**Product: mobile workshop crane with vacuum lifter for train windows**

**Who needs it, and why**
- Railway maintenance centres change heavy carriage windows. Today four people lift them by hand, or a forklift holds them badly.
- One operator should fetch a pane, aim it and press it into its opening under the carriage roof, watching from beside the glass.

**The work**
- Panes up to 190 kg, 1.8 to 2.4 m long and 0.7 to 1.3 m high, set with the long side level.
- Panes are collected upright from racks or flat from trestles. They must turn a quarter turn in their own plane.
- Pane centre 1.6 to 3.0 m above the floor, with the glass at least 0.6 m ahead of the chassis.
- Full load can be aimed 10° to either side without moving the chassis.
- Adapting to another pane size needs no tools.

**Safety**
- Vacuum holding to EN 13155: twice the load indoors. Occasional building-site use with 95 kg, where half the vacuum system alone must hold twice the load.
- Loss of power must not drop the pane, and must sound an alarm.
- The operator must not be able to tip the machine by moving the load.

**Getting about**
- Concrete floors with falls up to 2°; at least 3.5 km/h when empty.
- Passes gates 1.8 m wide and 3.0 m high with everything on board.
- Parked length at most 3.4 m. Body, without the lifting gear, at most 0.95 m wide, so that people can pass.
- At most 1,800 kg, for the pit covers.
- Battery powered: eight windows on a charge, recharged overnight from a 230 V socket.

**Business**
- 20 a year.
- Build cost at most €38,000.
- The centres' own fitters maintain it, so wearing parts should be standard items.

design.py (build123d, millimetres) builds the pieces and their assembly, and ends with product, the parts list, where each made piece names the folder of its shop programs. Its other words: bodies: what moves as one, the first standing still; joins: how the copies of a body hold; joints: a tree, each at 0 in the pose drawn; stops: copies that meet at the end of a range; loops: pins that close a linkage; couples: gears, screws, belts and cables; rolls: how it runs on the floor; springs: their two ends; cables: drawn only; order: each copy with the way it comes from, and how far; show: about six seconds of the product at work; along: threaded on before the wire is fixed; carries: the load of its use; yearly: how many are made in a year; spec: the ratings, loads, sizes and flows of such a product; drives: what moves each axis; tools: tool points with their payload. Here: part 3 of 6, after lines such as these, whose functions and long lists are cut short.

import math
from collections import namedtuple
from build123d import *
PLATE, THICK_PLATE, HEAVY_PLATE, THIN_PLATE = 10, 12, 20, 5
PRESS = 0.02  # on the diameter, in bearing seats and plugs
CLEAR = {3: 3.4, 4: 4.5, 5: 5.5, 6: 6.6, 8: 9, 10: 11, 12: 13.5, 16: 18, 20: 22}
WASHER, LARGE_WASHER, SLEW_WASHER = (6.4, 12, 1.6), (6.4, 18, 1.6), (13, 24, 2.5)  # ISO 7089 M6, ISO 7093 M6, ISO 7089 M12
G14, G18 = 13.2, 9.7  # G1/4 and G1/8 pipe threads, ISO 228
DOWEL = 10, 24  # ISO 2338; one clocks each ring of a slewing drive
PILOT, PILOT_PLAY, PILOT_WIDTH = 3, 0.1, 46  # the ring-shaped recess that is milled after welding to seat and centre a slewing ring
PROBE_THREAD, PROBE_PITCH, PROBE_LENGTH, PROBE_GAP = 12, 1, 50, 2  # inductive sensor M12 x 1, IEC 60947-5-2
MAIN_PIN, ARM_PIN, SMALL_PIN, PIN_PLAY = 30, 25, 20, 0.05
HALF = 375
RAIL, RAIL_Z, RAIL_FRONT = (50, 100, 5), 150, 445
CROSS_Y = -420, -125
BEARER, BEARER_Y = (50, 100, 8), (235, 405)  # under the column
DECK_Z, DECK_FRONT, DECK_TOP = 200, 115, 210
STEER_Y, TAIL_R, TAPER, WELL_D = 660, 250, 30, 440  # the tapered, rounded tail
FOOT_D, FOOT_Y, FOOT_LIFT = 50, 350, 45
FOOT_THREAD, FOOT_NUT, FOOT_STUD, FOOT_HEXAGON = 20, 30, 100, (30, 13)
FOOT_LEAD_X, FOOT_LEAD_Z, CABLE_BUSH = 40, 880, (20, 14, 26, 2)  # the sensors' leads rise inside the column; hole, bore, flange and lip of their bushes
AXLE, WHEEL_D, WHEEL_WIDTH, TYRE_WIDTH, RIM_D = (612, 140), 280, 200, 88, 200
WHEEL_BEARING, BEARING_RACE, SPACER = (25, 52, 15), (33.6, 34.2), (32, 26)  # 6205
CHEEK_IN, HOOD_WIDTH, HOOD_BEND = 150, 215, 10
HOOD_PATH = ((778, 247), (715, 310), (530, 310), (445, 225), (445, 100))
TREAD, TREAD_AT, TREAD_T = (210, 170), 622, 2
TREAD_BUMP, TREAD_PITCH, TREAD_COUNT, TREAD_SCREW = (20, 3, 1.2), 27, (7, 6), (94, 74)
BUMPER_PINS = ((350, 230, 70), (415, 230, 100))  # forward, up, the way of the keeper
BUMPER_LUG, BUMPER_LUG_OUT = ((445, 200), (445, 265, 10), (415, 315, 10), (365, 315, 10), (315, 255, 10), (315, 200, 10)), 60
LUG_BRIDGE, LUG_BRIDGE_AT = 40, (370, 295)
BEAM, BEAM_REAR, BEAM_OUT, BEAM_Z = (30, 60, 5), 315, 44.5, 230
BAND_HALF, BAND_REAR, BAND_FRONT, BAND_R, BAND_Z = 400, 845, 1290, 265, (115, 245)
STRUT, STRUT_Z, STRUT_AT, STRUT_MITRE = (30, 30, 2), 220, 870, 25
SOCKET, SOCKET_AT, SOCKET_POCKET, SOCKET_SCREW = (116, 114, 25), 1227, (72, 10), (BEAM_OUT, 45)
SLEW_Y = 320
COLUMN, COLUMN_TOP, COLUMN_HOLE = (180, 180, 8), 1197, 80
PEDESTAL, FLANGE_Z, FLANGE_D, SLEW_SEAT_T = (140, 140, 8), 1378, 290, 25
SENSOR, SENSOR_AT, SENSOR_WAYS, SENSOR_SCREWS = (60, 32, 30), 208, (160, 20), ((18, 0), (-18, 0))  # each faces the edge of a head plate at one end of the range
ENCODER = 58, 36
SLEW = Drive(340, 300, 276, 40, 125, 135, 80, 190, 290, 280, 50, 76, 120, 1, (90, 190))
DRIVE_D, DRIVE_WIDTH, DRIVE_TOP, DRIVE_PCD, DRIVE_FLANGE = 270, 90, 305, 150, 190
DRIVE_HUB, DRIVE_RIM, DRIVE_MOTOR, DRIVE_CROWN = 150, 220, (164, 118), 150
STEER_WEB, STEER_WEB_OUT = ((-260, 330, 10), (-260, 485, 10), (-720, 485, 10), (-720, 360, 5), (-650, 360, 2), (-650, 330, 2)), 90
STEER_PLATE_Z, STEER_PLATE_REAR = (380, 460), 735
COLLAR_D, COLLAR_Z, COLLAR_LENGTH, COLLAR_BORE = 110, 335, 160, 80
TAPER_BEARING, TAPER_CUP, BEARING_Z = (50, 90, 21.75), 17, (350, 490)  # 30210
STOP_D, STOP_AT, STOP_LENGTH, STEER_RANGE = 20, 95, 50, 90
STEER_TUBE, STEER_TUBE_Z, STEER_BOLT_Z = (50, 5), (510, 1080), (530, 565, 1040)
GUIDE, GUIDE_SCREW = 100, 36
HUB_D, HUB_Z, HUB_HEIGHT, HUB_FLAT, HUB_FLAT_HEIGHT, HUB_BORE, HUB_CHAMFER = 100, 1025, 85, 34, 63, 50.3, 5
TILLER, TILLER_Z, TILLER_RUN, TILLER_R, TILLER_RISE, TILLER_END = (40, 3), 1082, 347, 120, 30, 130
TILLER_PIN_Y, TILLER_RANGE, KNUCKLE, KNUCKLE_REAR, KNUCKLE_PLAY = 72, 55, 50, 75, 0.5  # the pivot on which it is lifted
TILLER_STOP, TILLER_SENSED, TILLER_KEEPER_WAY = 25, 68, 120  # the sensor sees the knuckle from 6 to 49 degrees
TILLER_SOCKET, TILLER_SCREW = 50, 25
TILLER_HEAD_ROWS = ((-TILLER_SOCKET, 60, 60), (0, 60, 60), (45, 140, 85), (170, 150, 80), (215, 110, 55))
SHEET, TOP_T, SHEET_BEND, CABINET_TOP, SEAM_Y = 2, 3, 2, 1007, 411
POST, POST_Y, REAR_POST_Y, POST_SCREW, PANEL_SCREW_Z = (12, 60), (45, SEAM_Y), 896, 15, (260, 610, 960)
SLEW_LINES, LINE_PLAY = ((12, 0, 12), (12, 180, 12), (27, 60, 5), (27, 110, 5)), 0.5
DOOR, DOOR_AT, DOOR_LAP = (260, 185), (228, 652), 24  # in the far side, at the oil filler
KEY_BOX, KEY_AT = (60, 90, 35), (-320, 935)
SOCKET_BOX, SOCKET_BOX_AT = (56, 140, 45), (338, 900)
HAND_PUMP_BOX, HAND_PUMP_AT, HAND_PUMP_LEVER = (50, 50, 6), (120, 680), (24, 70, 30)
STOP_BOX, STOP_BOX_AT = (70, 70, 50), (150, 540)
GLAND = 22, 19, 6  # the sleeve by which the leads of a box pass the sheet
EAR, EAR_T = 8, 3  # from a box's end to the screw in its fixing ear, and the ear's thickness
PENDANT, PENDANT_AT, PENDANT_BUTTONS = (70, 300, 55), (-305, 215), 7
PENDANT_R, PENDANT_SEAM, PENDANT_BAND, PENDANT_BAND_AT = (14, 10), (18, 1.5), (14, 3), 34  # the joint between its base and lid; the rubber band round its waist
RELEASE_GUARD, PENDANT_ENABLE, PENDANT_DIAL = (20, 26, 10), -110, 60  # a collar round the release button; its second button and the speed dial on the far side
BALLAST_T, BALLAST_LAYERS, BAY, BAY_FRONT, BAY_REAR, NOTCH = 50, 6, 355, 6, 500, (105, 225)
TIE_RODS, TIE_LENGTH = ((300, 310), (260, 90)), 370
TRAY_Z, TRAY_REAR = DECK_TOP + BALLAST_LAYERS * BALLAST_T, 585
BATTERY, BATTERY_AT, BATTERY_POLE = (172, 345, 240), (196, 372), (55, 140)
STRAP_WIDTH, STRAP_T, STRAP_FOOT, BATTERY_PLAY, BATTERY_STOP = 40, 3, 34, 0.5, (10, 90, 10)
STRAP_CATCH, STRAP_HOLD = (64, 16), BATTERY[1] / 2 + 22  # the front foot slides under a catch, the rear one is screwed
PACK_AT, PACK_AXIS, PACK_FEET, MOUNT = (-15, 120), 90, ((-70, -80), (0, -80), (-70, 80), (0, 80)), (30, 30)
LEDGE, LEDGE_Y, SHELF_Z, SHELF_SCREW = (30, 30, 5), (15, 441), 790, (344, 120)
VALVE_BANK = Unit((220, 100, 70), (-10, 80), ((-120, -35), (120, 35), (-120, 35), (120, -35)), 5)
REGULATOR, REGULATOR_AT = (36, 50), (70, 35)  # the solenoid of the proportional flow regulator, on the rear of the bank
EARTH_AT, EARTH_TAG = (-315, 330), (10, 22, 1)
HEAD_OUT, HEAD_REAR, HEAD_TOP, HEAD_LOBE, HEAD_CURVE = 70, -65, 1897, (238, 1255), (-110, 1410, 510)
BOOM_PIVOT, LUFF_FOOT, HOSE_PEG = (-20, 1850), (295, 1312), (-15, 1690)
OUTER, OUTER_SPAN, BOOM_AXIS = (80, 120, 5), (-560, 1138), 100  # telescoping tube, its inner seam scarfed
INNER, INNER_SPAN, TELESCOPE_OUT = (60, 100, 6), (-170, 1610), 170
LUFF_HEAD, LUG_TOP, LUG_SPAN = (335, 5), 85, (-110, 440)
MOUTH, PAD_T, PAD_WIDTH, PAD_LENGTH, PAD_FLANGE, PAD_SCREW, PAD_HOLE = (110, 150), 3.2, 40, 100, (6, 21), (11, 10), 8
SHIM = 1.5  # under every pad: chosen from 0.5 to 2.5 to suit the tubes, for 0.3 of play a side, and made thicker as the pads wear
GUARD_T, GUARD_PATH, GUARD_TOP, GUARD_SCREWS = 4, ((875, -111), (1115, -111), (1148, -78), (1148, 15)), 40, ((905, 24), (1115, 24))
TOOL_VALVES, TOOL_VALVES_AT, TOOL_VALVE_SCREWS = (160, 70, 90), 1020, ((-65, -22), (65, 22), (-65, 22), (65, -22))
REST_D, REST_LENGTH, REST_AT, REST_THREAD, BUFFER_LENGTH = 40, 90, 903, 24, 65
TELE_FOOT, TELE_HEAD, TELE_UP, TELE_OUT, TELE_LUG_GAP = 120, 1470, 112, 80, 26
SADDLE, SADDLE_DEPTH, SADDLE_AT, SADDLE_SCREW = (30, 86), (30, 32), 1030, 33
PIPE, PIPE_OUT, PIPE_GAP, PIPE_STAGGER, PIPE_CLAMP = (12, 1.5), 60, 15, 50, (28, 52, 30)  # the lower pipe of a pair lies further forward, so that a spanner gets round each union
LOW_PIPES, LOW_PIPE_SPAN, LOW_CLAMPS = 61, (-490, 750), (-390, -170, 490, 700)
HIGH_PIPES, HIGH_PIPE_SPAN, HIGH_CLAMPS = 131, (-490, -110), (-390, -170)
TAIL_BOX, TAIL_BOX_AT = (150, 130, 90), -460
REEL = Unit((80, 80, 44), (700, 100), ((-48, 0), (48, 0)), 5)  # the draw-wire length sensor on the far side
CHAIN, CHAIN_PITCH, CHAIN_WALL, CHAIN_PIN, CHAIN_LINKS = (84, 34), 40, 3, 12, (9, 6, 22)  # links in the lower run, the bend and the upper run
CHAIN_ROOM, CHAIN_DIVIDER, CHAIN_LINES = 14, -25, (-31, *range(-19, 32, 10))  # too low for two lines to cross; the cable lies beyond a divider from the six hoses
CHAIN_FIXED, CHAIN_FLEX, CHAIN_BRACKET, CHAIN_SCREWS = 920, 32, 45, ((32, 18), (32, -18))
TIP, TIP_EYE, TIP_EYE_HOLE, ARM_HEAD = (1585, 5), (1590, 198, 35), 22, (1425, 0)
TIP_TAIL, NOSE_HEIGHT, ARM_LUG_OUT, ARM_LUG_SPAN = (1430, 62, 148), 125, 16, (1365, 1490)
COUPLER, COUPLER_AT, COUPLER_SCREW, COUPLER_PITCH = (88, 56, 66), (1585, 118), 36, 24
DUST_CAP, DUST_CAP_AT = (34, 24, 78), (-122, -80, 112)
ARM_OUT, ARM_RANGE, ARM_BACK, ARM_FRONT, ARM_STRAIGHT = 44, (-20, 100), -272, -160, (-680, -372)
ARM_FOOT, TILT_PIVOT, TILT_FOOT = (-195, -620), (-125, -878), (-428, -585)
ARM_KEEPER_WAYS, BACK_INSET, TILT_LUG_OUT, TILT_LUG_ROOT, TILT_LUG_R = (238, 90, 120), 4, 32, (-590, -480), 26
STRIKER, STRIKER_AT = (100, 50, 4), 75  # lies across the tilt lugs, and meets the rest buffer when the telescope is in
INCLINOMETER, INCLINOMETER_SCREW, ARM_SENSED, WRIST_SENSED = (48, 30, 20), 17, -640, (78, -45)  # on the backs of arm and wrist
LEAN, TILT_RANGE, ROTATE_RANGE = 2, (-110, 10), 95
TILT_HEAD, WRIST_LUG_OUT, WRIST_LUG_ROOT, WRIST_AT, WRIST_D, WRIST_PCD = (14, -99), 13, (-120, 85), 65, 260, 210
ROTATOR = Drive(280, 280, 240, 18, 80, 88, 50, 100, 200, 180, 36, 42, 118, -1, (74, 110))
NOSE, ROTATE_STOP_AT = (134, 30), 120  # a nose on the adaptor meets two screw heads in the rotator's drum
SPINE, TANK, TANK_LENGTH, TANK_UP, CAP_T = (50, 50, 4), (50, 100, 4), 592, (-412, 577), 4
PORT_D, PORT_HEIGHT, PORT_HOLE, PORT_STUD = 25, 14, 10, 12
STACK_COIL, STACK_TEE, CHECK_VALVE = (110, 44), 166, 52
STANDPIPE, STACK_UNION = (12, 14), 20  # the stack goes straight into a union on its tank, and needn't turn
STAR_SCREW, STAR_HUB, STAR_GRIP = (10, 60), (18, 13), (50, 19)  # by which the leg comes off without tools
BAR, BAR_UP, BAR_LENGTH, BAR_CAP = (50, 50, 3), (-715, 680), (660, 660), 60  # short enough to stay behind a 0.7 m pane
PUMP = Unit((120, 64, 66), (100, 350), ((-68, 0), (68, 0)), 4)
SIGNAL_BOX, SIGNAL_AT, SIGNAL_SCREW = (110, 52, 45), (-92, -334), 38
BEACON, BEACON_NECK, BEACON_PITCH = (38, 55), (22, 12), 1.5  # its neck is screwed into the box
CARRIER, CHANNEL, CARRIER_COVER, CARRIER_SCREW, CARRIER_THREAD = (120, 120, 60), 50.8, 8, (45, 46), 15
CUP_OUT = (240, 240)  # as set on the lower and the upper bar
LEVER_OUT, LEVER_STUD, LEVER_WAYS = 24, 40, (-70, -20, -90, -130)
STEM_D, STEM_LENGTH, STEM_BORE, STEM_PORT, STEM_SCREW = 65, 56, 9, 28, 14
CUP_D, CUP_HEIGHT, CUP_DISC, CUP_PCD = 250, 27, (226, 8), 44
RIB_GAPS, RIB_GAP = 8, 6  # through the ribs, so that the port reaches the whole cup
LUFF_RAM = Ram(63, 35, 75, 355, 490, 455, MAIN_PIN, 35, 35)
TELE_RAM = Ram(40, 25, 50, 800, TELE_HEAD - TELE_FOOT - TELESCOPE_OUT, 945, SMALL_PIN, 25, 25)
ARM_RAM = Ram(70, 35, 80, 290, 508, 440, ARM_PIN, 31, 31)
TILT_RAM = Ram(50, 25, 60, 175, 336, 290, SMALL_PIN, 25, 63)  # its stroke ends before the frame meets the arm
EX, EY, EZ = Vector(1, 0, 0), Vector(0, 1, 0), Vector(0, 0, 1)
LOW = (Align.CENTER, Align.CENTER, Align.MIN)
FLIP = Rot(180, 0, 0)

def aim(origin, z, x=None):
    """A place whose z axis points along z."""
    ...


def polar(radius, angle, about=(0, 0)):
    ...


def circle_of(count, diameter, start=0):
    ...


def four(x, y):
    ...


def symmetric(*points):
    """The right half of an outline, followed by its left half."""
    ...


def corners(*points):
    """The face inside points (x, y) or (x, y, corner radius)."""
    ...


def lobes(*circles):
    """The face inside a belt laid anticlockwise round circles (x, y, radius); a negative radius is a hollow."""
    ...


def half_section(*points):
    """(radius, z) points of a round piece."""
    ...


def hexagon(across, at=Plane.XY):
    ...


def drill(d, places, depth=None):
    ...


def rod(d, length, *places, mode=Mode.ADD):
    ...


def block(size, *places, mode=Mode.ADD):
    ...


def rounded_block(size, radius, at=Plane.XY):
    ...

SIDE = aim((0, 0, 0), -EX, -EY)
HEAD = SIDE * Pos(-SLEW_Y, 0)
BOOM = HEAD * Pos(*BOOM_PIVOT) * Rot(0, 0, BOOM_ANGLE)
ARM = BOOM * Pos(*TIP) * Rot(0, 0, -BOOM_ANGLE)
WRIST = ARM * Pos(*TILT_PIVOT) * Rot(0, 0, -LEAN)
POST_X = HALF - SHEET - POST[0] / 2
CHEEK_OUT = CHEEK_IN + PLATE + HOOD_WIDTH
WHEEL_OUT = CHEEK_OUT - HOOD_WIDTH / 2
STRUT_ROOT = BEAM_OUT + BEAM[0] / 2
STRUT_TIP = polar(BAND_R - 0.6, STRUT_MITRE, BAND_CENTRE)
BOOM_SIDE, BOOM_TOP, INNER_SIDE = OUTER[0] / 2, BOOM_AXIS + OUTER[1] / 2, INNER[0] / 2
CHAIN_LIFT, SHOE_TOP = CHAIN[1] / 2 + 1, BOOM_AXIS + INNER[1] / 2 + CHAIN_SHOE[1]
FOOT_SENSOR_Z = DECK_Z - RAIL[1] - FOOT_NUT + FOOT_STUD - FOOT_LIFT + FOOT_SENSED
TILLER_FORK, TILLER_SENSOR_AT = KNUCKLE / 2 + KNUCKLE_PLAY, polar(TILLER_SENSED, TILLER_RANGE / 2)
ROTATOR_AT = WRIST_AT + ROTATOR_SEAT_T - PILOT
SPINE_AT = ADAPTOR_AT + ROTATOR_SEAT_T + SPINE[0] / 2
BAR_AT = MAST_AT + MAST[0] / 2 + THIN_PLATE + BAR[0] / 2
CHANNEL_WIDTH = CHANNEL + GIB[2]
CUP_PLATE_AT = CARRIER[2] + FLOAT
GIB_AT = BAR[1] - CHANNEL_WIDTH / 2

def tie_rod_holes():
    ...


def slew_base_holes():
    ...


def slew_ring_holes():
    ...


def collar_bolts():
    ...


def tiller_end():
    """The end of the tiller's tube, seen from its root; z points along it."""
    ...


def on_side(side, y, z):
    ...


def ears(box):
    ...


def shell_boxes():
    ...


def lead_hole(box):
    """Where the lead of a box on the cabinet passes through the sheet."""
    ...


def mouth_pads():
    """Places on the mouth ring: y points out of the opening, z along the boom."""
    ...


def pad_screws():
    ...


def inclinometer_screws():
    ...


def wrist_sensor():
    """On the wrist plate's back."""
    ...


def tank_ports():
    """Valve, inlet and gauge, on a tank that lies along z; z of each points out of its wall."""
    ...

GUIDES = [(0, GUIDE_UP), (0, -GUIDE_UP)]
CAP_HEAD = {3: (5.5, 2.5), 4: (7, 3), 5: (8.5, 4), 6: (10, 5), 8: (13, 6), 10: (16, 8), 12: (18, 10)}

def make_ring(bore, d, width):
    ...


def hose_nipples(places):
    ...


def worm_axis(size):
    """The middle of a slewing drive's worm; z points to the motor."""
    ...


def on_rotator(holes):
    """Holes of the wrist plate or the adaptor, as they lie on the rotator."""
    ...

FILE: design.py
def rotator_stops():
    beyond = math.degrees(math.asin((NOSE[1] + CAP_HEAD[12][0]) / 2 / ROTATE_STOP_AT))
    return on_rotator(polar(ROTATE_STOP_AT, side * (ROTATE_RANGE + beyond)) for side in (1, -1))


def worm_casing(size):
    return rounded_block((size.worm + 34, 2 * (size.worm_z - min(size.base, 30) + 4), 2 * size.casing), 14, Plane.XY.offset(-size.casing))


def make_drive_housing(size, thread, holes, dowel):
    """The base with its pilot, the inner race and the worm's casing."""
    with BuildPart() as housing:
        revolve(half_section((size.bore / 2, 0), (size.pilot / 2 - 0.5, 0), (size.pilot / 2, 0.5), (size.pilot / 2, PILOT + 1), (size.base_d / 2, PILOT + 1), (size.base_d / 2, size.base),
                             (size.race / 2, size.base), (size.race / 2, size.height - 10), (size.bore / 2, size.height - 10)), Axis.Z)
        with Locations(worm_axis(size)):
            add(worm_casing(size))
            Cylinder(size.worm / 2 + 0.2, 2 * size.casing - 16, mode=Mode.SUBTRACT)
            Cylinder(10.1, size.casing, align=LOW, mode=Mode.SUBTRACT)
        with BuildSketch(Plane.XY.offset(size.base)):
            Circle(size.gear / 2 + 2)
            Circle(size.race / 2, mode=Mode.SUBTRACT)
        extrude(amount=size.top, mode=Mode.SUBTRACT)
        drill(thread, holes, min(size.base - 2, 28))
        drill(DOWEL[0] + PIN_PLAY, [dowel], DOWEL[1] / 2 + 2)
        drill(size.pilot - 2 * PILOT_WIDTH + 4, [FLIP], PILOT + 1)
    return housing.part


def make_drive_drum(size, stops=()):
    """The guard round the worm wheel, with its lip seal."""
    inner, outer = size.gear / 2 + 2, size.d / 2
    with BuildPart() as drum:
        revolve(half_section((inner, size.base), (outer, size.base), (outer, size.height - 4), (outer - 4, size.height), (size.neck / 2 + 0.5, size.height), (size.neck / 2 + 0.5, size.height - 12), (inner, size.height - 12)), Axis.Z)
        with Locations(worm_axis(size)):
            add(worm_casing(size), mode=Mode.SUBTRACT)
        if stops:
            drill(12, [(x, y, size.height) for x, y in stops], 28)
    return drum.part


def make_worm_wheel(size, holes, dowel):
    """The output ring; it runs on the housing's four-point ball race."""
    race, low, high = size.race / 2 + 0.05, size.base + 0.2, size.height - 12.2
    with BuildPart() as wheel:
        revolve(half_section((race, low), (size.gear / 2, low), (size.gear / 2, high), (size.neck / 2, high), (size.neck / 2, size.top - 0.5), (size.neck / 2 - 0.5, size.top), (race, size.top)), Axis.Z)
        drill(12, [(x, y, size.top) for x, y in holes], 28)
        drill(DOWEL[0] + PIN_PLAY, [(*dowel, size.top)], DOWEL[1] / 2 + 2)
    return wheel.part


def make_worm(size):
    with BuildPart() as worm:
        Cylinder(size.worm / 2, 2 * size.casing - 16.4)
        Cylinder(10, size.casing, align=LOW)
    return worm.part


def motor_ports(size):
    return [aim((out, -size.motor[0] / 2, 40), -EY) for out in (14, -14)]


def make_oil_motor(size):
    d, length = size.motor
    with BuildPart() as motor:
        Cylinder(d / 2, length, align=LOW)
        chamfer(motor.edges().group_by(Axis.Z)[-1], 5)
        add(rounded_block((d, d, 70), 10))
        hose_nipples(motor_ports(size))
    return motor.part


def ear_holes(unit):
    """Feet with the holes by which a unit is screwed down."""
    for x, y in unit.holes:
        with Locations((x * 0.9, y * 0.9, 0)):
            Box(0.2 * abs(x) + 2.4 * unit.screw, 0.2 * abs(y) + 2.4 * unit.screw, 3, align=LOW)
    drill(CLEAR[unit.screw], unit.holes)


def pack_ports():
    return [aim((x, 55, PACK_AXIS + 65), EZ) for x in (18, -18)]


def make_pack_block():
    """The centre block with pump, relief valve and return filter, on its foot."""
    with BuildPart() as pack:
        with Locations((-35, 0, 0)):
            add(rounded_block((100, 188, 6), 10))
        block((60, 90, PACK_AXIS), (0, 0, 0))
        block((80, 130, 130), (0, 0, PACK_AXIS - 65))
        hose_nipples(pack_ports())
        drill(CLEAR[8], PACK_FEET, 6)
    return pack.part


def make_pack_motor():
    with BuildPart() as motor:
        Cylinder(62, 205, align=LOW)
        chamfer(motor.edges().group_by(Axis.Z)[-1], 10)
        block((50, 44, 60), (0, 80, 110))  # its starting contactor
    return motor.part


def make_pack_tank():
    with BuildPart() as tank:
        Cylinder(70, 320, align=LOW)
        fillet(tank.edges().group_by(Axis.Z)[-1], 18)
        rod(40, 110, Pos(0, 0, 240) * Rot(-50, 0, 0))  # filler with breather and dipstick; it leans toward the service door
        rod(134, 295, (0, 0, 4), mode=Mode.SUBTRACT)
    return tank.part


def make_rubber_mount(d, length, stud, tapped=0):
    with BuildPart() as mount:
        Cylinder(d / 2, length, align=LOW)
        fillet(mount.edges().group_by(Axis.Z)[-1], d / 10)
        rod(8, stud, FLIP)
        if tapped:
            drill(8, [(0, 0, length)], tapped)
    return mount.part


def bank_sections():
    """Telescope, tool supply, luff and slew."""
    return [(k - 1.5) * 52 for k in range(4)]


def bank_ports():
    """A and B of each section, then pressure and return."""
    rear = VALVE_BANK.size[1] / 2
    return [aim((x + out, 34, VALVE_BANK.size[2]), EZ) for x in bank_sections() for out in (11, -11)] + [aim((x, rear, 40), EY) for x in (8, -28)]


def make_valve_bank():
    with BuildPart() as bank:
        Box(*VALVE_BANK.size, align=LOW)
        for x in bank_sections():
            block((46, 46, 44), (x, -22, VALVE_BANK.size[2]))
            rod(36, 110, (x, -22, VALVE_BANK.size[2]))  # the solenoids
            rod(12, 118, (x, -22, VALVE_BANK.size[2]))  # their hand overrides
        rod(*REGULATOR, aim((REGULATOR_AT[0], VALVE_BANK.size[1] / 2, REGULATOR_AT[1]), EY))
        hose_nipples(bank_ports())
        ear_holes(VALVE_BANK)
    return bank.part


def tool_valve_ports():
    """Pressure and return at the rear, then six work ports on the far side."""
    length, width, height = TOOL_VALVES
    return [aim((-length / 2, out, height - 25), -EX) for out in (14, -14)] + [aim((24 * (k - 2.5), width / 2, height - 35), EY) for k in range(6)]


def make_tool_valves():
    length, width, height = TOOL_VALVES
    with BuildPart() as valves:
        Box(*TOOL_VALVES, align=LOW)
        solenoids = [aim((x, -width / 2, z), -EY) for x in (-50, 0, 50) for z in (25, 65)]
        rod(34, 12, *solenoids)
        rod(10, 14, *solenoids)  # their hand overrides, in the guard's window
        rod(12, 12, *tool_valve_ports())
        drill(6, TOOL_VALVE_SCREWS, 14)
    return valves.part


def make_pipe_clamp():
    """DIN 3015 twin clamp; its two halves are drawn as one."""
    with BuildPart() as clamp:
        Box(*PIPE_CLAMP, align=LOW)
        drill(PIPE[0], [aim((0, side * PIPE_GAP, PIPE_OUT - BOOM_SIDE), EX) for side in (1, -1)])
        Hole(CLEAR[5] / 2)
    return clamp.part


def make_pipe_union():
    """A cutting-ring union for 12 mm pipe, DIN 2353."""
    with BuildPart() as union:
        extrude(hexagon(22, Plane.XY.offset(-14)), 26)
        rod(16, 40, (0, 0, 0))
        rod(PIPE[0], 14, FLIP, mode=Mode.SUBTRACT)
        Hole(4)
    return union.part


def make_saddle_half(depth):
    """Half of a DIN 3015 clamp for the telescope's barrel."""
    with BuildPart() as half:
        Box(*SADDLE, depth, align=LOW)
        drill(TELE_RAM.tube, [aim((0, 0, depth), EX)])
        drill(CLEAR[6], [(0, side * SADDLE_SCREW) for side in (1, -1)])
    return half.part


def coupler_ports(way):
    return [aim((x, way * COUPLER[1] / 2, z), EY * way) for x in (-COUPLER_PITCH, 0, COUPLER_PITCH) for z in (33, 33 + COUPLER_PITCH)]


def make_multi_coupler():
    with BuildPart() as coupler:
        add(rounded_block(COUPLER, 6))
        rod(12, 14, *coupler_ports(1))
        rod(14, 30, *coupler_ports(-1))
        drill(CLEAR[6], [(side * COUPLER_SCREW, 0) for side in (1, -1)])
    return coupler.part


def make_dust_cap():
    with BuildPart() as cap:
        add(rounded_block(DUST_CAP, 8))
        fillet(cap.edges().group_by(Axis.Z)[-1], 6)
        add(rounded_block((28, 18, 66), 5), mode=Mode.SUBTRACT)
        Hole(1.5)
    return cap.part


def chain_cheeks(outer, reach):
    """A link's two side plates at a pin, which is the z axis; they reach along x."""
    (width, height), wall = CHAIN, CHAIN_WALL
    with BuildPart() as cheeks:
        with BuildSketch(Plane.XY.offset(width / 2 - (wall if outer else 2 * wall))):
            Circle(height / 2)
            with Locations((reach / 2, 0)):
                Rectangle(abs(reach), height)
            if outer:
                Circle(CHAIN_PIN / 2 + 0.1, mode=Mode.SUBTRACT)
        extrude(amount=wall if outer else wall - 0.1)
        if not outer:
            rod(CHAIN_PIN, 2 * wall, (0, 0, width / 2 - 2 * wall))
        mirror(about=Plane.XY)
    return cheeks.part


def make_chain_link():
    (width, height), middle, bar = CHAIN, CHAIN_PITCH / 2, (CHAIN[1] - CHAIN_ROOM) / 2
    with BuildPart() as link:
        with Locations((middle, 0, 0)):
            Box(CHAIN_PITCH - height - 1, height, width)
            Box(CHAIN_PITCH, height, width - 4 * CHAIN_WALL, mode=Mode.SUBTRACT)
        with Locations((middle, (height - bar) / 2, 0), (middle, (bar - height) / 2, 0)):
            Box(16, bar, width - 4 * CHAIN_WALL - 0.4)
            Box(CHAIN_PITCH - height - 1, bar, width)
        with Locations((middle, 0, CHAIN_DIVIDER)):
            Box(10, CHAIN_ROOM, 2)
        add(chain_cheeks(False, middle))
        with Locations((CHAIN_PITCH, 0, 0)):
            add(chain_cheeks(True, -middle))
    return link.part


def make_chain_end(outer):
    width, height = CHAIN
    with BuildPart() as end:
        with Locations(aim((0, 0, CHAIN_LIFT), -EY, EX)):
            add(chain_cheeks(outer, CHAIN_BRACKET))
        block((CHAIN_BRACKET - 20, width, EAR_T), (CHAIN_BRACKET / 2 + 10, 0, 0))
        drill(CLEAR[5], CHAIN_SCREWS, EAR_T)
    return end.part


# ---------------------------------------------------------------- bought: electrics
def battery_poles():
    return [Pos(side * BATTERY_POLE[0], BATTERY_POLE[1], BATTERY[2]) for side in (1, -1)]


def make_battery():
    with BuildPart() as battery:
        add(rounded_block(BATTERY, 6))
        chamfer(battery.edges().group_by(Axis.Z)[-1], 3)
        rod(18, 18, *battery_poles())
        rod(26, 5, *((55, y, BATTERY[2]) for y in range(-135, 91, 45)))
    return battery.part


def make_finned_unit(unit, studs):
    """The traction controller or the charger, with its terminals at its front end."""
    width, length, height = unit.size
    with BuildPart() as case:
        add(rounded_block(unit.size, 6))
        block((6, length - 60, 14), *((x, 25, height - 14) for x in range(-48, 49, 12)), mode=Mode.SUBTRACT)
        rod(12, 12, *terminals(unit, studs))
        ear_holes(unit)
    return case.part


def terminals(unit, count):
    width, length, height = unit.size
    return [Pos((k - (count - 1) / 2) * width / count, 20 - length / 2, height) for k in range(count)]


def end_studs(unit):
    return [Pos(0, end * (unit.size[1] / 2 - 13), unit.size[2]) for end in (-1, 1)]


def make_switchgear(unit):
    """A contactor, fuse holder or relay with a terminal at each end of its top."""
    with BuildPart() as case:
        add(rounded_block(unit.size, 4))
        rod(10, 10, *end_studs(unit))
        ear_holes(unit)
    return case.part


def make_panel_box(box, radius=6):
    with BuildPart() as case:
        add(rounded_block(box, radius))
        chamfer(case.edges().group_by(Axis.Z)[-1], 2)
        with BuildSketch():
            SlotOverall(box[1] + 4 * EAR, 2 * EAR, rotation=90)
        extrude(amount=3)
        drill(CLEAR[4], ears(box))
        rod(GLAND[0] - 0.4, GLAND[2], lead_hole(box) * FLIP)
        rod(GLAND[1], GLAND[2], lead_hole(box) * FLIP, mode=Mode.SUBTRACT)
    return case.part


def make_earth_tag():
    d, reach, thick = EARTH_TAG
    with BuildPart() as tag:
        extrude(lobes((0, 0, d / 2), (0, reach - 3, 3)), thick)
        rod(5, 8, aim((0, reach - 8, 2.5), EY))
        drill(CLEAR[5], [(0, 0)])
    return tag.part


def make_key_switch():
    with BuildPart() as switch:
        add(make_panel_box(KEY_BOX))
        rod(30, 8, (0, 15, KEY_BOX[2]))
        block((4, 24, 28), (0, 15, KEY_BOX[2]))
        block((36, 14, 2), (0, -24, KEY_BOX[2]))  # the charge indicator
    return switch.part


def make_pendant_socket():
    with BuildPart() as socket:
        add(make_panel_box(SOCKET_BOX, 12))
        block((SOCKET_BOX[0] + 8, 16, 24), (0, 45, 8), (0, -45, 8))  # the locking levers
    return socket.part


def make_inlet_cap():
    with BuildPart() as plug:
        Cylinder(13, 30, align=LOW)
        block((14, 16, 30), (13, 0, 0))
    return plug.part


def make_hand_pump():
    with BuildPart() as pump:
        add(make_panel_box(HAND_PUMP_BOX))
        rod(26, 72, (0, 0, 0))
        rod(20, HAND_PUMP_LEVER[0] + 10, aim((0, 0, HAND_PUMP_LEVER[2]), EX))
        rod(10, HAND_PUMP_LEVER[1], aim(HAND_PUMP_LEVER, -EY))
    return pump.part


def make_knob(d, height):
    with BuildPart() as knob:
        Cylinder(d / 2, height, align=LOW)
        fillet(knob.edges().group_by(Axis.Z)[-1], d / 3)
    return knob.part


def make_pendant():
    with BuildPart() as pendant:
        add(rounded_block(PENDANT, PENDANT_R[0]))
        fillet(pendant.edges().group_by(Axis.Z)[-1], PENDANT_R[1])
        with BuildSketch(Plane.XY.offset(PENDANT_SEAM[0])):
            RectangleRounded(*PENDANT[:2], PENDANT_R[0])
            RectangleRounded(PENDANT[0] - 2, PENDANT[1] - 2, PENDANT_R[0] - 1, mode=Mode.SUBTRACT)
        extrude(amount=PENDANT_SEAM[1], mode=Mode.SUBTRACT)
        with Locations(aim((0, -PENDANT[1] / 2, PENDANT[2] / 2), -EY)):
            Cone(20, 9, 50, align=LOW)
        with Locations(pendant_buttons()[0]):
            add(make_ring(*RELEASE_GUARD))
    return pendant.part


def make_pendant_band():
    (width, thick), half, top = PENDANT_BAND, PENDANT[0] / 2, PENDANT[2]
    with BuildPart() as band:
        with BuildSketch(Plane.XZ):
            add(corners(*symmetric((half + thick, thick), (half + thick, top + thick, PENDANT_R[1] + thick))))
            add(corners(*symmetric((half, 0), (half, top, PENDANT_R[1]))), mode=Mode.SUBTRACT)
        extrude(amount=width / 2, both=True)
    return band.part


def pendant_buttons():
    return [Pos(side * 13, 34 * (k - PENDANT_BUTTONS / 2), PENDANT[2]) for k in range(PENDANT_BUTTONS) for side in (1, -1)]


def pendant_side(y):
    return aim((PENDANT[0] / 2, y, PENDANT[2] / 2 - 5), EX)


def make_grommet(hole, lines=()):
    """Open, or closed by a membrane that is pierced for each line."""
    with BuildPart() as grommet:
        Cylinder(hole / 2 + 6, 4, align=LOW)
        rod(hole, TOP_T + 2, FLIP)
        rod(hole + 3, 2, Pos(0, 0, -TOP_T) * FLIP)
        drill(hole - 6, [(0, 0, -TOP_T - 2)], TOP_T + 2 if lines else None)
        for radius, angle, d in lines:
            drill(d + LINE_PLAY, [polar(radius, angle)])
    return grommet.part


def make_cable_bush():
    hole, bore, flange, lip = CABLE_BUSH
    with BuildPart() as bush:
        Cylinder(flange / 2, lip, align=LOW)
        rod(hole + 2 * PRESS, PLATE + lip, FLIP)
        Hole(bore / 2)
    return bush.part


def make_probe(ahead):
    """An inductive sensor with its lock nut, which bears on z = 0; its face is so far ahead."""
    with BuildPart() as probe:
        rod(PROBE_THREAD, PROBE_LENGTH, (0, 0, -ahead))
        extrude(hexagon(17), 4)
    return probe.part


def make_inclinometer():
    with BuildPart() as sensor:
        add(rounded_block(INCLINOMETER, 4))
        drill(CLEAR[5], inclinometer_screws())
    return sensor.part


def make_encoder():
    """On the free end of a worm."""
    with BuildPart() as encoder:
        Cylinder(ENCODER[0] / 2, ENCODER[1], align=LOW)
        chamfer(encoder.edges().group_by(Axis.Z)[-1], 2)
    return encoder.part


def make_slew_sensor():
    with BuildPart() as sensor:
        add(rounded_block(SENSOR, 4))
        rod(14, 60, (0, 0, 0))
        drill(CLEAR[5], SENSOR_SCREWS)
    return sensor.part


def tail_glands():
    return [aim((end * TAIL_BOX[0] / 2, -45, 25), EX * end) for end in (1, -1)]


def make_tail_box():
    with BuildPart() as case:
        add(rounded_block(TAIL_BOX, 8))
        chamfer(case.edges().group_by(Axis.Z)[-1], 4)
        with BuildSketch():
            SlotOverall(TAIL_BOX[0] + 4 * EAR, 2 * EAR)
        extrude(amount=3)
        rod(18, 16, *tail_glands())
        drill(CLEAR[5], [(end * (TAIL_BOX[0] / 2 + EAR), 0) for end in (1, -1)])
    return case.part


# ---------------------------------------------------------------- bought: vacuum
def pump_port(side):
    return aim((side * (PUMP.size[0] / 2 - 15), PUMP.size[1] / 2, 22), EY)


def make_vacuum_pump():
    length, width, height = PUMP.size
    with BuildPart() as pump:
        block((length, width - 20, 6), (0, 0, 0))
        rod(width - 8, length, aim((-length / 2, 0, width / 2), EX))
        block((30, width, height), (length / 2 - 15, 0, 0), (15 - length / 2, 0, 0))
        rod(13, 10, pump_port(1), pump_port(-1))  # push-in ports
        ear_holes(PUMP)
    return pump.part


def make_small_unit(unit):
    with BuildPart() as case:
        add(rounded_block(unit.size, 6))
        ear_holes(unit)
    return case.part


def threaded_stem(thread, across, height):
    rod(thread, PORT_STUD if thread == G14 else 6, FLIP)
    extrude(hexagon(across), height)


def stack_outlets():
    return [aim((-65, 0, STACK_TEE), way) for way in (EZ, -EZ)]


def make_valve_stack():
    """Ball valve, release valve's body and the tee for two cups."""
    with BuildPart() as stack:
        rod(STANDPIPE[0], STACK_UNION, (0, 0, STACK_UNION - STANDPIPE[1]))
        rod(14, STACK_TEE - STACK_UNION - 2, (0, 0, STACK_UNION + 2))
        extrude(hexagon(22, Plane.XY.offset(STACK_UNION + 2)), 32)
        extrude(hexagon(22, Plane.XY.offset(STACK_COIL[0])), -44)
        extrude(hexagon(17, Plane.XY.offset(STACK_COIL[0])), STACK_COIL[1])  # carries the coil
        with Locations((0, 0, STACK_TEE)):
            Box(24, 22, 24)
        rod(18, 76, aim((0, 0, STACK_TEE), -EX))
        rod(14, 24, *stack_outlets())
    return stack.part


def make_stack_union():
    """A male stud coupling G1/4 to 12L, DIN 2353, with its nut."""
    with BuildPart() as union:
        threaded_stem(G14, 19, STACK_UNION)
        extrude(hexagon(22, Plane.XY.offset(STACK_UNION)), -12)
        drill(STANDPIPE[0], [(0, 0, STACK_UNION)], STANDPIPE[1])
        Hole(3.5)
    return union.part


def make_release_solenoid():
    with BuildPart() as coil:
        with Locations((8, 0, 0)):
            add(rounded_block((56, 32, STACK_COIL[1]), 4))
        extrude(hexagon(17), STACK_COIL[1], mode=Mode.SUBTRACT)
    return coil.part


def make_check_valve():
    with BuildPart() as valve:
        threaded_stem(G14, 19, 16)
        rod(18, CHECK_VALVE - 14, (0, 0, 0))
        rod(13, CHECK_VALVE, (0, 0, 0))
    return valve.part


def make_gauge():
    with BuildPart() as gauge:
        threaded_stem(G14, 14, 14)
        rod(63, 28, (0, 0, 14))
        drill(57, [(0, 0, 42)], 2)
    return gauge.part


def make_push_in_fitting():
    with BuildPart() as fitting:
        threaded_stem(G18, 13, 8)
        rod(13, 20, (0, 0, 0))
        Hole(2.5)
    return fitting.part


def signal_top(x=0):
    return aim((x, SIGNAL_BOX[1] / 2, SIGNAL_BOX[2] / 2), EY)


def make_signal_box():
    with BuildPart() as case:
        add(rounded_block(SIGNAL_BOX, 5))
        rod(16, 8, signal_top(SIGNAL_SCREW))  # the vacuum system's own switch
        drill(BEACON_NECK[0], [signal_top()], BEACON_NECK[1] + 3)
        drill(5, [(side * SIGNAL_SCREW, 0) for side in (1, -1)], 12)
    return case.part


def make_beacon():
    with BuildPart() as beacon:
        add(make_knob(*BEACON))
        rod(*BEACON_NECK, FLIP)
    return beacon.part


def make_cup_disc():
    with BuildPart() as disc:
        Cylinder(CUP_DISC[0] / 2, CUP_DISC[1], align=LOW)
        Hole(STEM_BORE / 2)
        drill(CLEAR[6], circle_of(4, CUP_PCD))
    return disc.part

def make_cup_seal():
    """The rubber face, with its lip and four ribs that carry the pane."""
    disc, back, lip, face = CUP_DISC[0] / 2, CUP_DISC[1], CUP_D / 2, 14
    ribs = [point for r in (95, 75, 55, 36) for point in ((r + 3, face), (r + 1.5, face + 4), (r - 1.5, face + 4), (r - 3, face))]
    with BuildPart() as seal:
        revolve(half_section((STEM_BORE / 2, back), (disc, back), (disc, 0), (disc + 3, 0), (disc + 5, 12), (lip, CUP_HEIGHT - 2), (lip - 1, CUP_HEIGHT), (disc - 4, face), *ribs, (STEM_BORE / 2, face)), Axis.Z)
        drill(13, circle_of(4, CUP_PCD))
        block((69, RIB_GAP, 5), *(Rot(0, 0, 360 * k / RIB_GAPS) * Pos(65.5, 0, face) for k in range(RIB_GAPS)), mode=Mode.SUBTRACT)
    return seal.part


def make_clamping_lever():
    """Its stud points to -z from the collar's face."""
    with BuildPart() as lever:
        for x, z, width, height in ((0, 18, 12, 9), (19, 22, 10, 8), (41, 31, 12, 8), (63, 35, 13, 7)):
            with BuildSketch(Plane((x, 0, z), x_dir=EY, z_dir=EX)):
                Ellipse(width / 2, height / 2)
        loft()
        rod(13, 6, (0, 0, 0))
        with Locations((0, 0, 6)):
            Cone(9.25, 8, 20, align=LOW)
        rod(8, LEVER_STUD, FLIP)
    return lever.part


def make_star_screw():
    """Its thread points to -z from the hub's face."""
    with BuildPart() as screw:
        rod(*STAR_HUB, (0, 0, 0))
        rod(*STAR_GRIP, (0, 0, STAR_HUB[1]))
        rod(14, STAR_GRIP[1], *((x, y, STAR_HUB[1]) for x, y in circle_of(7, STAR_GRIP[0] + 6)), mode=Mode.SUBTRACT)
        rod(*STAR_SCREW, FLIP)
    return screw.part


# ---------------------------------------------------------------- where each copy stands
def spot(place, *point):
    return (place * Pos(*point)).position


def way(place, direction):
    return spot(place, direction) - place.position


def pair(place, out, thick):
    """Two plates whose inner faces lie "out" from the middle plane."""
    return [place * Pos(0, 0, out), place * Pos(0, 0, -out - thick)]


def both(place, out):
    """Two round pieces that point outward from either side of the middle plane."""
    return [place * Pos(0, 0, out), place * Pos(0, 0, -out) * FLIP]


def along_boom(along, up=BOOM_AXIS, out=0):
    return BOOM * aim((along, up, out), EX, -EZ)


def on_boom(along, up, out=0):
    return BOOM * aim((along, up, out), EY, EX)


def facing(forward, up=0, across=0):
    return WRIST * aim((forward, up, -across), EX, -EZ)


def upright(forward, up):
    return WRIST * aim((forward, up, 0), EY, EX)


def ram_places(ram, foot, head, pin_way=-EX):
    """Barrel and rod of a cylinder that is pinned at foot and head."""
    barrel = aim(foot, pin_way, head - foot)
    return barrel, barrel * Pos((head - foot).length - ram.closed, 0, 0)


def lifted(places, z):
    return [at * Pos(0, 0, z) for at in places]


def at_holes(place, holes, z):
    return [place * Pos(x, y, z) for x, y in holes]


def chain_places():
    """Each link's first pin, and the last link's second; the upper run slopes down to the shoe on the inner boom."""
    (lower, bend, upper), droop = CHAIN_LINKS, 0
    for _ in range(12):
        turns = [180 - (180 + droop) * (k + 1) / (bend + 1) for k in range(bend)]
        droop = math.degrees(math.asin((sum(polar(1, turn)[1] for turn in turns) - (SHOE_TOP - BOOM_TOP) / CHAIN_PITCH) / upper))
    places, at = [], (CHAIN_FIXED, BOOM_TOP + CHAIN_LIFT)
    for heading in [180] * lower + turns + [-droop] * upper + [0]:
        places.append(Pos(*at) * Rot(0, 0, heading))
        at = polar(CHAIN_PITCH, heading, at)
    return places


def striker_place():
    """On the upper edges of the tilt lugs."""
    root = Vector(ARM_BACK + BACK_INSET, TILT_LUG_ROOT[1])
    to_eye = Vector(*TILT_FOOT) - root
    slope = math.degrees(math.atan2(to_eye.Y, to_eye.X) - math.asin(TILT_LUG_R / to_eye.length))
    return ARM * Pos(root) * Rot(0, 0, slope) * Pos(STRIKER_AT, -STRIKER[1] / 2, -TILT_LUG_OUT - PLATE)


WORLD = Location()
CHAIN_PINS, CHAIN_END = [BOOM * at for at in chain_places()], chain_places()[-1].position.X
STEER = Pos(0, STEER_Y, 0)
FEET = [Pos(side * (HALF - RAIL[0] / 2), FOOT_Y, DECK_Z - RAIL[1]) * FLIP for side in (-1, 1)]
WHEELS = [SIDE * Pos(*AXLE, side * WHEEL_OUT) for side in (1, -1)]
WHEEL_BEARINGS = [at for wheel in WHEELS for at in both(wheel, WHEEL_WIDTH / 2 - WHEEL_BEARING[2])]
TREADS = [Pos(side * WHEEL_OUT, -TREAD_AT, HOOD_PATH[1][1]) for side in (-1, 1)]
SOCKET_PLACE = Pos(0, -SOCKET_AT, BEAM_Z + BEAM[1] / 2)
STEER_BEARINGS = [STEER * Pos(0, 0, BEARING_Z[0] + TAPER_BEARING[2]) * FLIP, STEER * Pos(0, 0, BEARING_Z[1] - TAPER_BEARING[2])]
DRIVE_AXIS = STEER * aim((0, 0, DRIVE_D / 2), -EX, -EY)
TILLER_PIVOT = STEER * aim((0, TILLER_PIN_Y, TILLER_Z), EX, EY)
TILLER_ROOT = STEER * Pos(0, TILLER_PIN_Y + KNUCKLE_REAR, TILLER_Z)
TILLER_HEAD = TILLER_ROOT * tiller_end()
TRAY_TOP, SHELF_TOP, ROOF = TRAY_Z + PLATE, SHELF_Z + THIN_PLATE, CABINET_TOP + TOP_T
BATTERIES = [Pos(side * BATTERY_AT[0], BATTERY_AT[1], TRAY_TOP) for side in (-1, 1)]
PACK = Pos(*PACK_AT, TRAY_TOP + MOUNT[1])
PACK_MOTOR = PACK * aim((-40, 0, PACK_AXIS), -EX, -EY)
BOXES = shell_boxes() | {STOP_BOX: Pos(*STOP_BOX_AT, ROOF)}
PENDANT_PLACE = Pos(*PENDANT_AT, ROOF)
DOOR_PLACE, HATCH_PLACE = on_side(1, *DOOR_AT), Pos(0, 0, ROOF)
SLEW_PLACE = Pos(0, SLEW_Y, FLANGE_Z + SLEW_SEAT_T - PILOT)
SLEW_SEATS = [*(at * FLIP for at in at_holes(SLEW_PLACE, slew_base_holes(), PILOT - SLEW_SEAT_T)), *at_holes(SLEW_PLACE, slew_ring_holes(), SLEW.top + SLEW_SEAT_T - PILOT)]
SLEW_MOTOR = SLEW_PLACE * worm_axis(SLEW) * Pos(0, 0, SLEW.casing)
SENSORS = [Pos(0, SLEW_Y, FLANGE_Z) * Rot(0, 0, turn) * Pos(SENSOR_AT, 0, 0) * FLIP for turn in SENSOR_WAYS]
MOUTH_PLACE, INNER_PLACE = along_boom(OUTER_SPAN[1]), along_boom(INNER_SPAN[0])
PAD_SEATS = [MOUTH_PLACE * pad * screw * Pos(0, 0, SHIM + PAD_FLANGE[0]) for pad in mouth_pads() for screw in pad_screws()]
PIPES = [([end + PIPE_STAGGER * (side < 0) for end in span], up + side * PIPE_GAP) for span, up in ((LOW_PIPE_SPAN, LOW_PIPES), (HIGH_PIPE_SPAN, HIGH_PIPES)) for side in (1, -1)]
TOOL_VALVE_PLACE = on_boom(TOOL_VALVES_AT, GUARD_PATH[0][1] + GUARD_T)
REST_PLACE = on_boom(REST_AT, GUARD_PATH[0][1]) * FLIP
SADDLE_PLACE = BOOM * Pos(SADDLE_AT, TELE_UP, TELE_OUT)
COUPLER_PLACE = BOOM * Pos(*COUPLER_AT, INNER_SIDE + PLATE)
REEL_PLACE = BOOM * Pos(*REEL.at, -BOOM_SIDE) * FLIP
ARM_BACK_PLACE = ARM * aim((ARM_BACK + BACK_INSET, sum(ARM_STRAIGHT) / 2, 0), EX, -EZ)
INCLINOMETERS = [ARM * aim((ARM_BACK + BACK_INSET, ARM_SENSED, 0), -EX, -EZ), facing(WRIST_AT) * wrist_sensor()]
BUSH_TUBES = [BOOM * Pos(0, 0, -BOOM_SIDE - PLATE) * Rot(0, 0, -120), BOOM * Pos(*TIP, -INNER_SIDE - PLATE), WRIST * Pos(0, 0, -INNER_SIDE - PLATE) * Rot(0, 0, 70)]
ROTATOR_PLACE = WRIST * aim((ROTATOR_AT, 0, 0), EX, -EY)
ROTATOR_MOTOR = ROTATOR_PLACE * worm_axis(ROTATOR) * Pos(0, 0, ROTATOR.casing)
TANKS = [WRIST * aim((SPINE_AT, up, -side * TANK_LENGTH / 2), EZ * side, EX) for up, side in zip(TANK_UP, (1, -1))]
STACKS, INLETS, GAUGES = ([tank * port * Pos(0, 0, PORT_HEIGHT) for tank in TANKS] for port in tank_ports())
BARS = [WRIST * Pos(BAR_AT, up, 0) for up in BAR_UP]
BACK_AT = SPINE_AT - SPINE[0] / 2 - THIN_PLATE
BACK = facing(BACK_AT) * Rot(0, 180, 0)
SIGNAL_PLACE = facing(BACK_AT + THIN_PLATE, SIGNAL_AT[1], SIGNAL_AT[0])
CARRIERS = [facing(BAR_AT - CHANNEL / 2, up + (CHANNEL_WIDTH - BAR[1]) / 2, side * out) for up, out in zip(BAR_UP, CUP_OUT) for side in (-1, 1)]
GIBS = [at * aim((LEVER_OUT, GIB_AT, CHANNEL / 2), EY, EX) for at in CARRIERS]
GUIDE_TAILS = [at * FLIP for carrier in CARRIERS for at in at_holes(carrier, GUIDES, 0)]
STEMS = [at * Pos(0, 0, CUP_PLATE_AT + PLATE) * Rot(0, 0, 180 * (k > 1)) for k, at in enumerate(CARRIERS)]
CUPS = lifted(STEMS, STEM_LENGTH)
RAMS = {"Luff": LUFF_RAM, "Telescope": TELE_RAM, "Arm": ARM_RAM, "Tilt": TILT_RAM}
RAM_PLACES = {
    "Luff": ram_places(LUFF_RAM, spot(HEAD, *LUFF_FOOT), spot(BOOM, *LUFF_HEAD)),
    "Telescope": ram_places(TELE_RAM, spot(BOOM, TELE_FOOT, TELE_UP, TELE_OUT), spot(BOOM, TELE_HEAD, TELE_UP, TELE_OUT), way(BOOM, EY)),
    "Arm": ram_places(ARM_RAM, spot(ARM, *ARM_FOOT), spot(BOOM, *ARM_HEAD)),
    "Tilt": ram_places(TILT_RAM, spot(ARM, *TILT_FOOT), spot(WRIST, *TILT_HEAD)),
}
NIPPLE_WAYS = {"Luff": -EX, "Telescope": -EX, "Arm": -EY, "Tilt": -EY}


def keeper_seat(place, at, out, turn):
    return place * Pos(*at, out) * Rot(0, 0, turn)


# Each pin's keeper end: z points out of the pin, x to the keeper's anchor screw
PIN_SEATS = {
    "Axle": [SIDE * aim((*AXLE, side * (CHEEK_OUT + PLATE)), EZ * side, EY) for side in (1, -1)],
    "Bumper pin": [keeper_seat(SIDE, (x, y), BUMPER_LUG_OUT + PLATE, turn) for x, y, turn in BUMPER_PINS],
    "Head pin": [keeper_seat(HEAD, LUFF_FOOT, HEAD_OUT + PLATE, 90), keeper_seat(HEAD, BOOM_PIVOT, HEAD_OUT + PLATE, -90)],
    "Luff pin": [keeper_seat(BOOM, LUFF_HEAD, BOOM_SIDE + PLATE, 180)],
    "Arm pin": [keeper_seat(ARM, at, ARM_OUT + PLATE, turn) for at, turn in zip(((0, 0), ARM_FOOT, TILT_PIVOT), ARM_KEEPER_WAYS)],
    "Arm rod pin": [keeper_seat(BOOM, ARM_HEAD, ARM_LUG_OUT + PLATE, 180)],
}
SMALL_PIN_SEATS = {
    "Eye pin": [*(on_boom(along, TELE_UP + TELE_LUG_GAP / 2 + PLATE, TELE_OUT) * Rot(0, 0, turn) for along, turn in ((TELE_FOOT, 180), (TELE_HEAD, 0))), keeper_seat(WRIST, TILT_HEAD, WRIST_LUG_OUT + PLATE, 60)],
    "Tilt foot pin": [keeper_seat(ARM, TILT_FOOT, TILT_LUG_OUT + PLATE, 20)],
    "Tiller pin": [keeper_seat(TILLER_PIVOT, (0, 0), TILLER_FORK + PLATE, TILLER_KEEPER_WAY)],
}
KEEPERS, SMALL_KEEPERS = sum(PIN_SEATS.values(), []), sum(SMALL_PIN_SEATS.values(), [])


def telescope_lugs(along, end):
    return [BOOM * aim((along, TELE_UP + side * TELE_LUG_GAP / 2 + end * (side * end > 0) * PLATE, TELE_OUT), -EY * end, EX * end) for side in (-1, 1)]


def on_shelf(unit):
    return Pos(*unit.at, SHELF_TOP)


def on_back(unit, side=1):
    return BACK * Pos(side * unit.at[0], unit.at[1], 0)


AT = {
    # chassis
    "Side rail": [aim((RAIL[0] / 2 - HALF, -RAIL_FRONT, RAIL_Z), EY, EX)],
    "Far rail": [aim((HALF - RAIL[0] / 2, -RAIL_FRONT, RAIL_Z), EY, EX)],
    "Cross member": [aim((RAIL[0] - HALF, y, RAIL_Z), EX, EY) for y in CROSS_Y],
    "Column bearer": [aim((RAIL[0] - HALF, y, RAIL_Z), EX, EY) for y in BEARER_Y],
    "Deck": [Pos(0, 0, DECK_Z)],
    "Skirt": [Pos(0, 0, DECK_Z - RAIL[1])],
    "Foot nut": FEET,
    "Stabiliser foot": lifted(FEET, FOOT_NUT),
    "Foot sensor": [aim((side * (HALF - RAIL[0]), FOOT_Y, FOOT_SENSOR_Z), -EX * side) for side in (-1, 1)],
    "Cable bush": [Pos(FOOT_LEAD_X, SLEW_Y, DECK_Z) * FLIP, aim((FOOT_LEAD_X, SLEW_Y - COLUMN[1] / 2, FOOT_LEAD_Z), -EY)],
    "Outer cheek": pair(SIDE, CHEEK_OUT, PLATE),
    "Inner cheek": pair(SIDE, CHEEK_IN, PLATE),
    "Wheel hood": pair(SIDE, CHEEK_IN + PLATE, HOOD_WIDTH),
    "Bumper lug": pair(SIDE, BUMPER_LUG_OUT, PLATE),
    "Lug bridge": [Pos(0, -LUG_BRIDGE_AT[0] - LUG_BRIDGE / 2, LUG_BRIDGE_AT[1])],
    "Column": [Pos(0, SLEW_Y, DECK_TOP)],
    "Column cap": [Pos(0, SLEW_Y, COLUMN_TOP)],
    "Pedestal": [Pos(0, SLEW_Y, COLUMN_TOP + HEAVY_PLATE)],
    "Pedestal flange": [Pos(0, SLEW_Y, FLANGE_Z)],
    "Steering web": pair(SIDE, STEER_WEB_OUT, PLATE),
    "Steering plate": [STEER * Pos(0, 0, STEER_PLATE_Z[0])],
    "Upper steering plate": [STEER * Pos(0, 0, STEER_PLATE_Z[1])],
    "Steering collar": [STEER * Pos(0, 0, COLLAR_Z)],
    "Collar bolt": at_holes(STEER, collar_bolts(), STEER_PLATE_Z[0] + PLATE),
    "Cabinet post": [Pos(side * POST_X, y, DECK_TOP) for side in (-1, 1) for y in POST_Y],
    "Rear post": [Pos(0, REAR_POST_Y, DECK_TOP) * Rot(0, 0, 90)],
    "Shelf ledge": [aim((side * (POST_X - POST[0] / 2), y, SHELF_Z), -EY * side, -EX * side) for side, y in zip((-1, 1), LEDGE_Y)],
    "Tread plate": TREADS,
    "Tread screw": [at for tread in TREADS for at in at_holes(tread, four(*TREAD_SCREW), TREAD_T)],
    # front wheels
    "Wheel centre": WHEELS,
    "Tyre": [at for wheel in WHEELS for at in both(wheel, (WHEEL_WIDTH - TYRE_WIDTH) / 2)],
    "Wheel bearing outer": WHEEL_BEARINGS,
    "Wheel bearing inner": WHEEL_BEARINGS,
    "Bearing spacer": lifted(WHEELS, WHEEL_BEARING[2] - WHEEL_WIDTH / 2),
    "Wheel spacer": lifted(WHEEL_BEARINGS, WHEEL_BEARING[2]),
    # bumper
    "Bumper beam": [SIDE * aim((BEAM_REAR, BEAM_Z, side * BEAM_OUT), EX, -EZ) for side in (1, -1)],
    "Bumper band": [Pos(0, 0, BAND_Z[0]) * Rot(0, 0, 180)],
    "Rear strut": [aim((side * STRUT_ROOT, -STRUT_AT, STRUT_Z), EX * side, EY) for side in (-1, 1)],
    "Front strut": [aim((side * STRUT_ROOT, -STRUT_TIP[1], STRUT_Z), EX * side, EY) for side in (-1, 1)],
    "Socket nut": at_holes(SOCKET_PLACE, four(*SOCKET_SCREW), 0),
    "Socket": [SOCKET_PLACE],
    "Socket washer": at_holes(SOCKET_PLACE, four(*SOCKET_SCREW), SOCKET[2]),
    "Socket screw": at_holes(SOCKET_PLACE, four(*SOCKET_SCREW), SOCKET[2] + WASHER[2]),
    # steering and drive
    "Steering shaft": [STEER * Pos(0, 0, DRIVE_TOP)],
    "Steering flange": [STEER * Pos(0, 0, DRIVE_TOP)],
    "Steering stop": [STEER * Pos(0, STOP_AT, DRIVE_TOP)],
    "Steering cup": STEER_BEARINGS,
    "Steering cone": STEER_BEARINGS,
    "Steering seal": [STEER * Pos(0, 0, COLLAR_Z + 1)],
    "Steering nut": [STEER * Pos(0, 0, BEARING_Z[1])],
    "Drive case": [STEER],
    "Drive motor": lifted([DRIVE_AXIS], DRIVE_WIDTH / 2 + 0.5),
    "Drive brake": lifted([DRIVE_AXIS], DRIVE_WIDTH / 2 + 0.5 + DRIVE_MOTOR[1]),
    "Drive rim": lifted([DRIVE_AXIS], -DRIVE_WIDTH / 2),
    "Drive tyre": [DRIVE_AXIS],
    "Drive bolt": at_holes(STEER, circle_of(4, DRIVE_PCD, 45), DRIVE_TOP + THICK_PLATE),
    "Steering column": [STEER * Pos(0, 0, STEER_TUBE_Z[0])],
    "Column bolt": [STEER * aim((0, STEER_TUBE[0] / 2, z), EY) for z in STEER_BOLT_Z[:2]],
    "Hub bolt": [STEER * aim((-HUB_D / 2, 0, STEER_BOLT_Z[2]), -EX)],
    "Column nut": [*(STEER * aim((0, -STEER_TUBE[0] / 2, z), -EY) for z in STEER_BOLT_Z[:2]), STEER * aim((HUB_D / 2, 0, STEER_BOLT_Z[2]), EX)],
    "Roof nut": at_holes(STEER, four(GUIDE_SCREW, GUIDE_SCREW), ROOF),
    "Column guide": [STEER * Pos(0, 0, ROOF)],
    "Guide screw": at_holes(STEER, four(GUIDE_SCREW, GUIDE_SCREW), ROOF + PLATE),
    "Tiller hub": [STEER * Pos(0, 0, HUB_Z)],
    "Tiller cheek": pair(TILLER_PIVOT, TILLER_FORK, PLATE),
    "Tiller stop": [STEER * Pos(0, TILLER_PIN_Y + KNUCKLE / 2 * math.tan(math.radians(TILLER_RANGE / 2)) + TILLER_STOP / 2, TILLER_Z - KNUCKLE / 2 - PLATE)],
    "Tiller sensor": [TILLER_PIVOT * Pos(*TILLER_SENSOR_AT, TILLER_FORK + PLATE)],
    "Tiller knuckle": [STEER * aim((0, TILLER_PIN_Y, TILLER_Z), EY, EX)],
    "Tiller": [TILLER_ROOT],
    "Tiller head": [TILLER_HEAD],
    "Belly button": lifted([TILLER_HEAD], TILLER_HEAD_ROWS[-1][0]),
    "Tiller bolt": [TILLER_HEAD * aim((TILLER_HEAD_ROWS[0][1] / 2, 0, -TILLER_SCREW), EX)],
    "Tiller nut": [TILLER_HEAD * aim((-TILLER_HEAD_ROWS[0][1] / 2, 0, -TILLER_SCREW), -EX)],
    # inside the cabinet
    "Ballast plate": [at for k in range(BALLAST_LAYERS) for at in (Pos(0, 0, DECK_TOP + k * BALLAST_T), Pos(0, 0, DECK_TOP + (k + 1) * BALLAST_T) * Rot(0, 180, 0))],
    "Tray": [Pos(0, 0, TRAY_Z)],
    "Tie rod": at_holes(WORLD, tie_rod_holes(), (DECK_Z + TRAY_TOP + TIE_LENGTH) / 2),
    "Tie nut": at_holes(WORLD, tie_rod_holes(), TRAY_TOP) + [at * FLIP for at in at_holes(WORLD, tie_rod_holes(), DECK_Z)],
    "Battery stop": [at * Pos(side * (BATTERY[0] / 2 + BATTERY_PLAY + BATTERY_STOP[0] / 2), 10, 0) for at in BATTERIES for side in (-1, 1)],
    "Strap catch": [at * aim((0, PLATE / 2 - STRAP_HOLD, 0), -EY, EX) for at in BATTERIES],
    "Battery": BATTERIES,
    "Battery strap": [at * aim((-STRAP_WIDTH / 2, 0, 0), EX, EY) for at in BATTERIES],
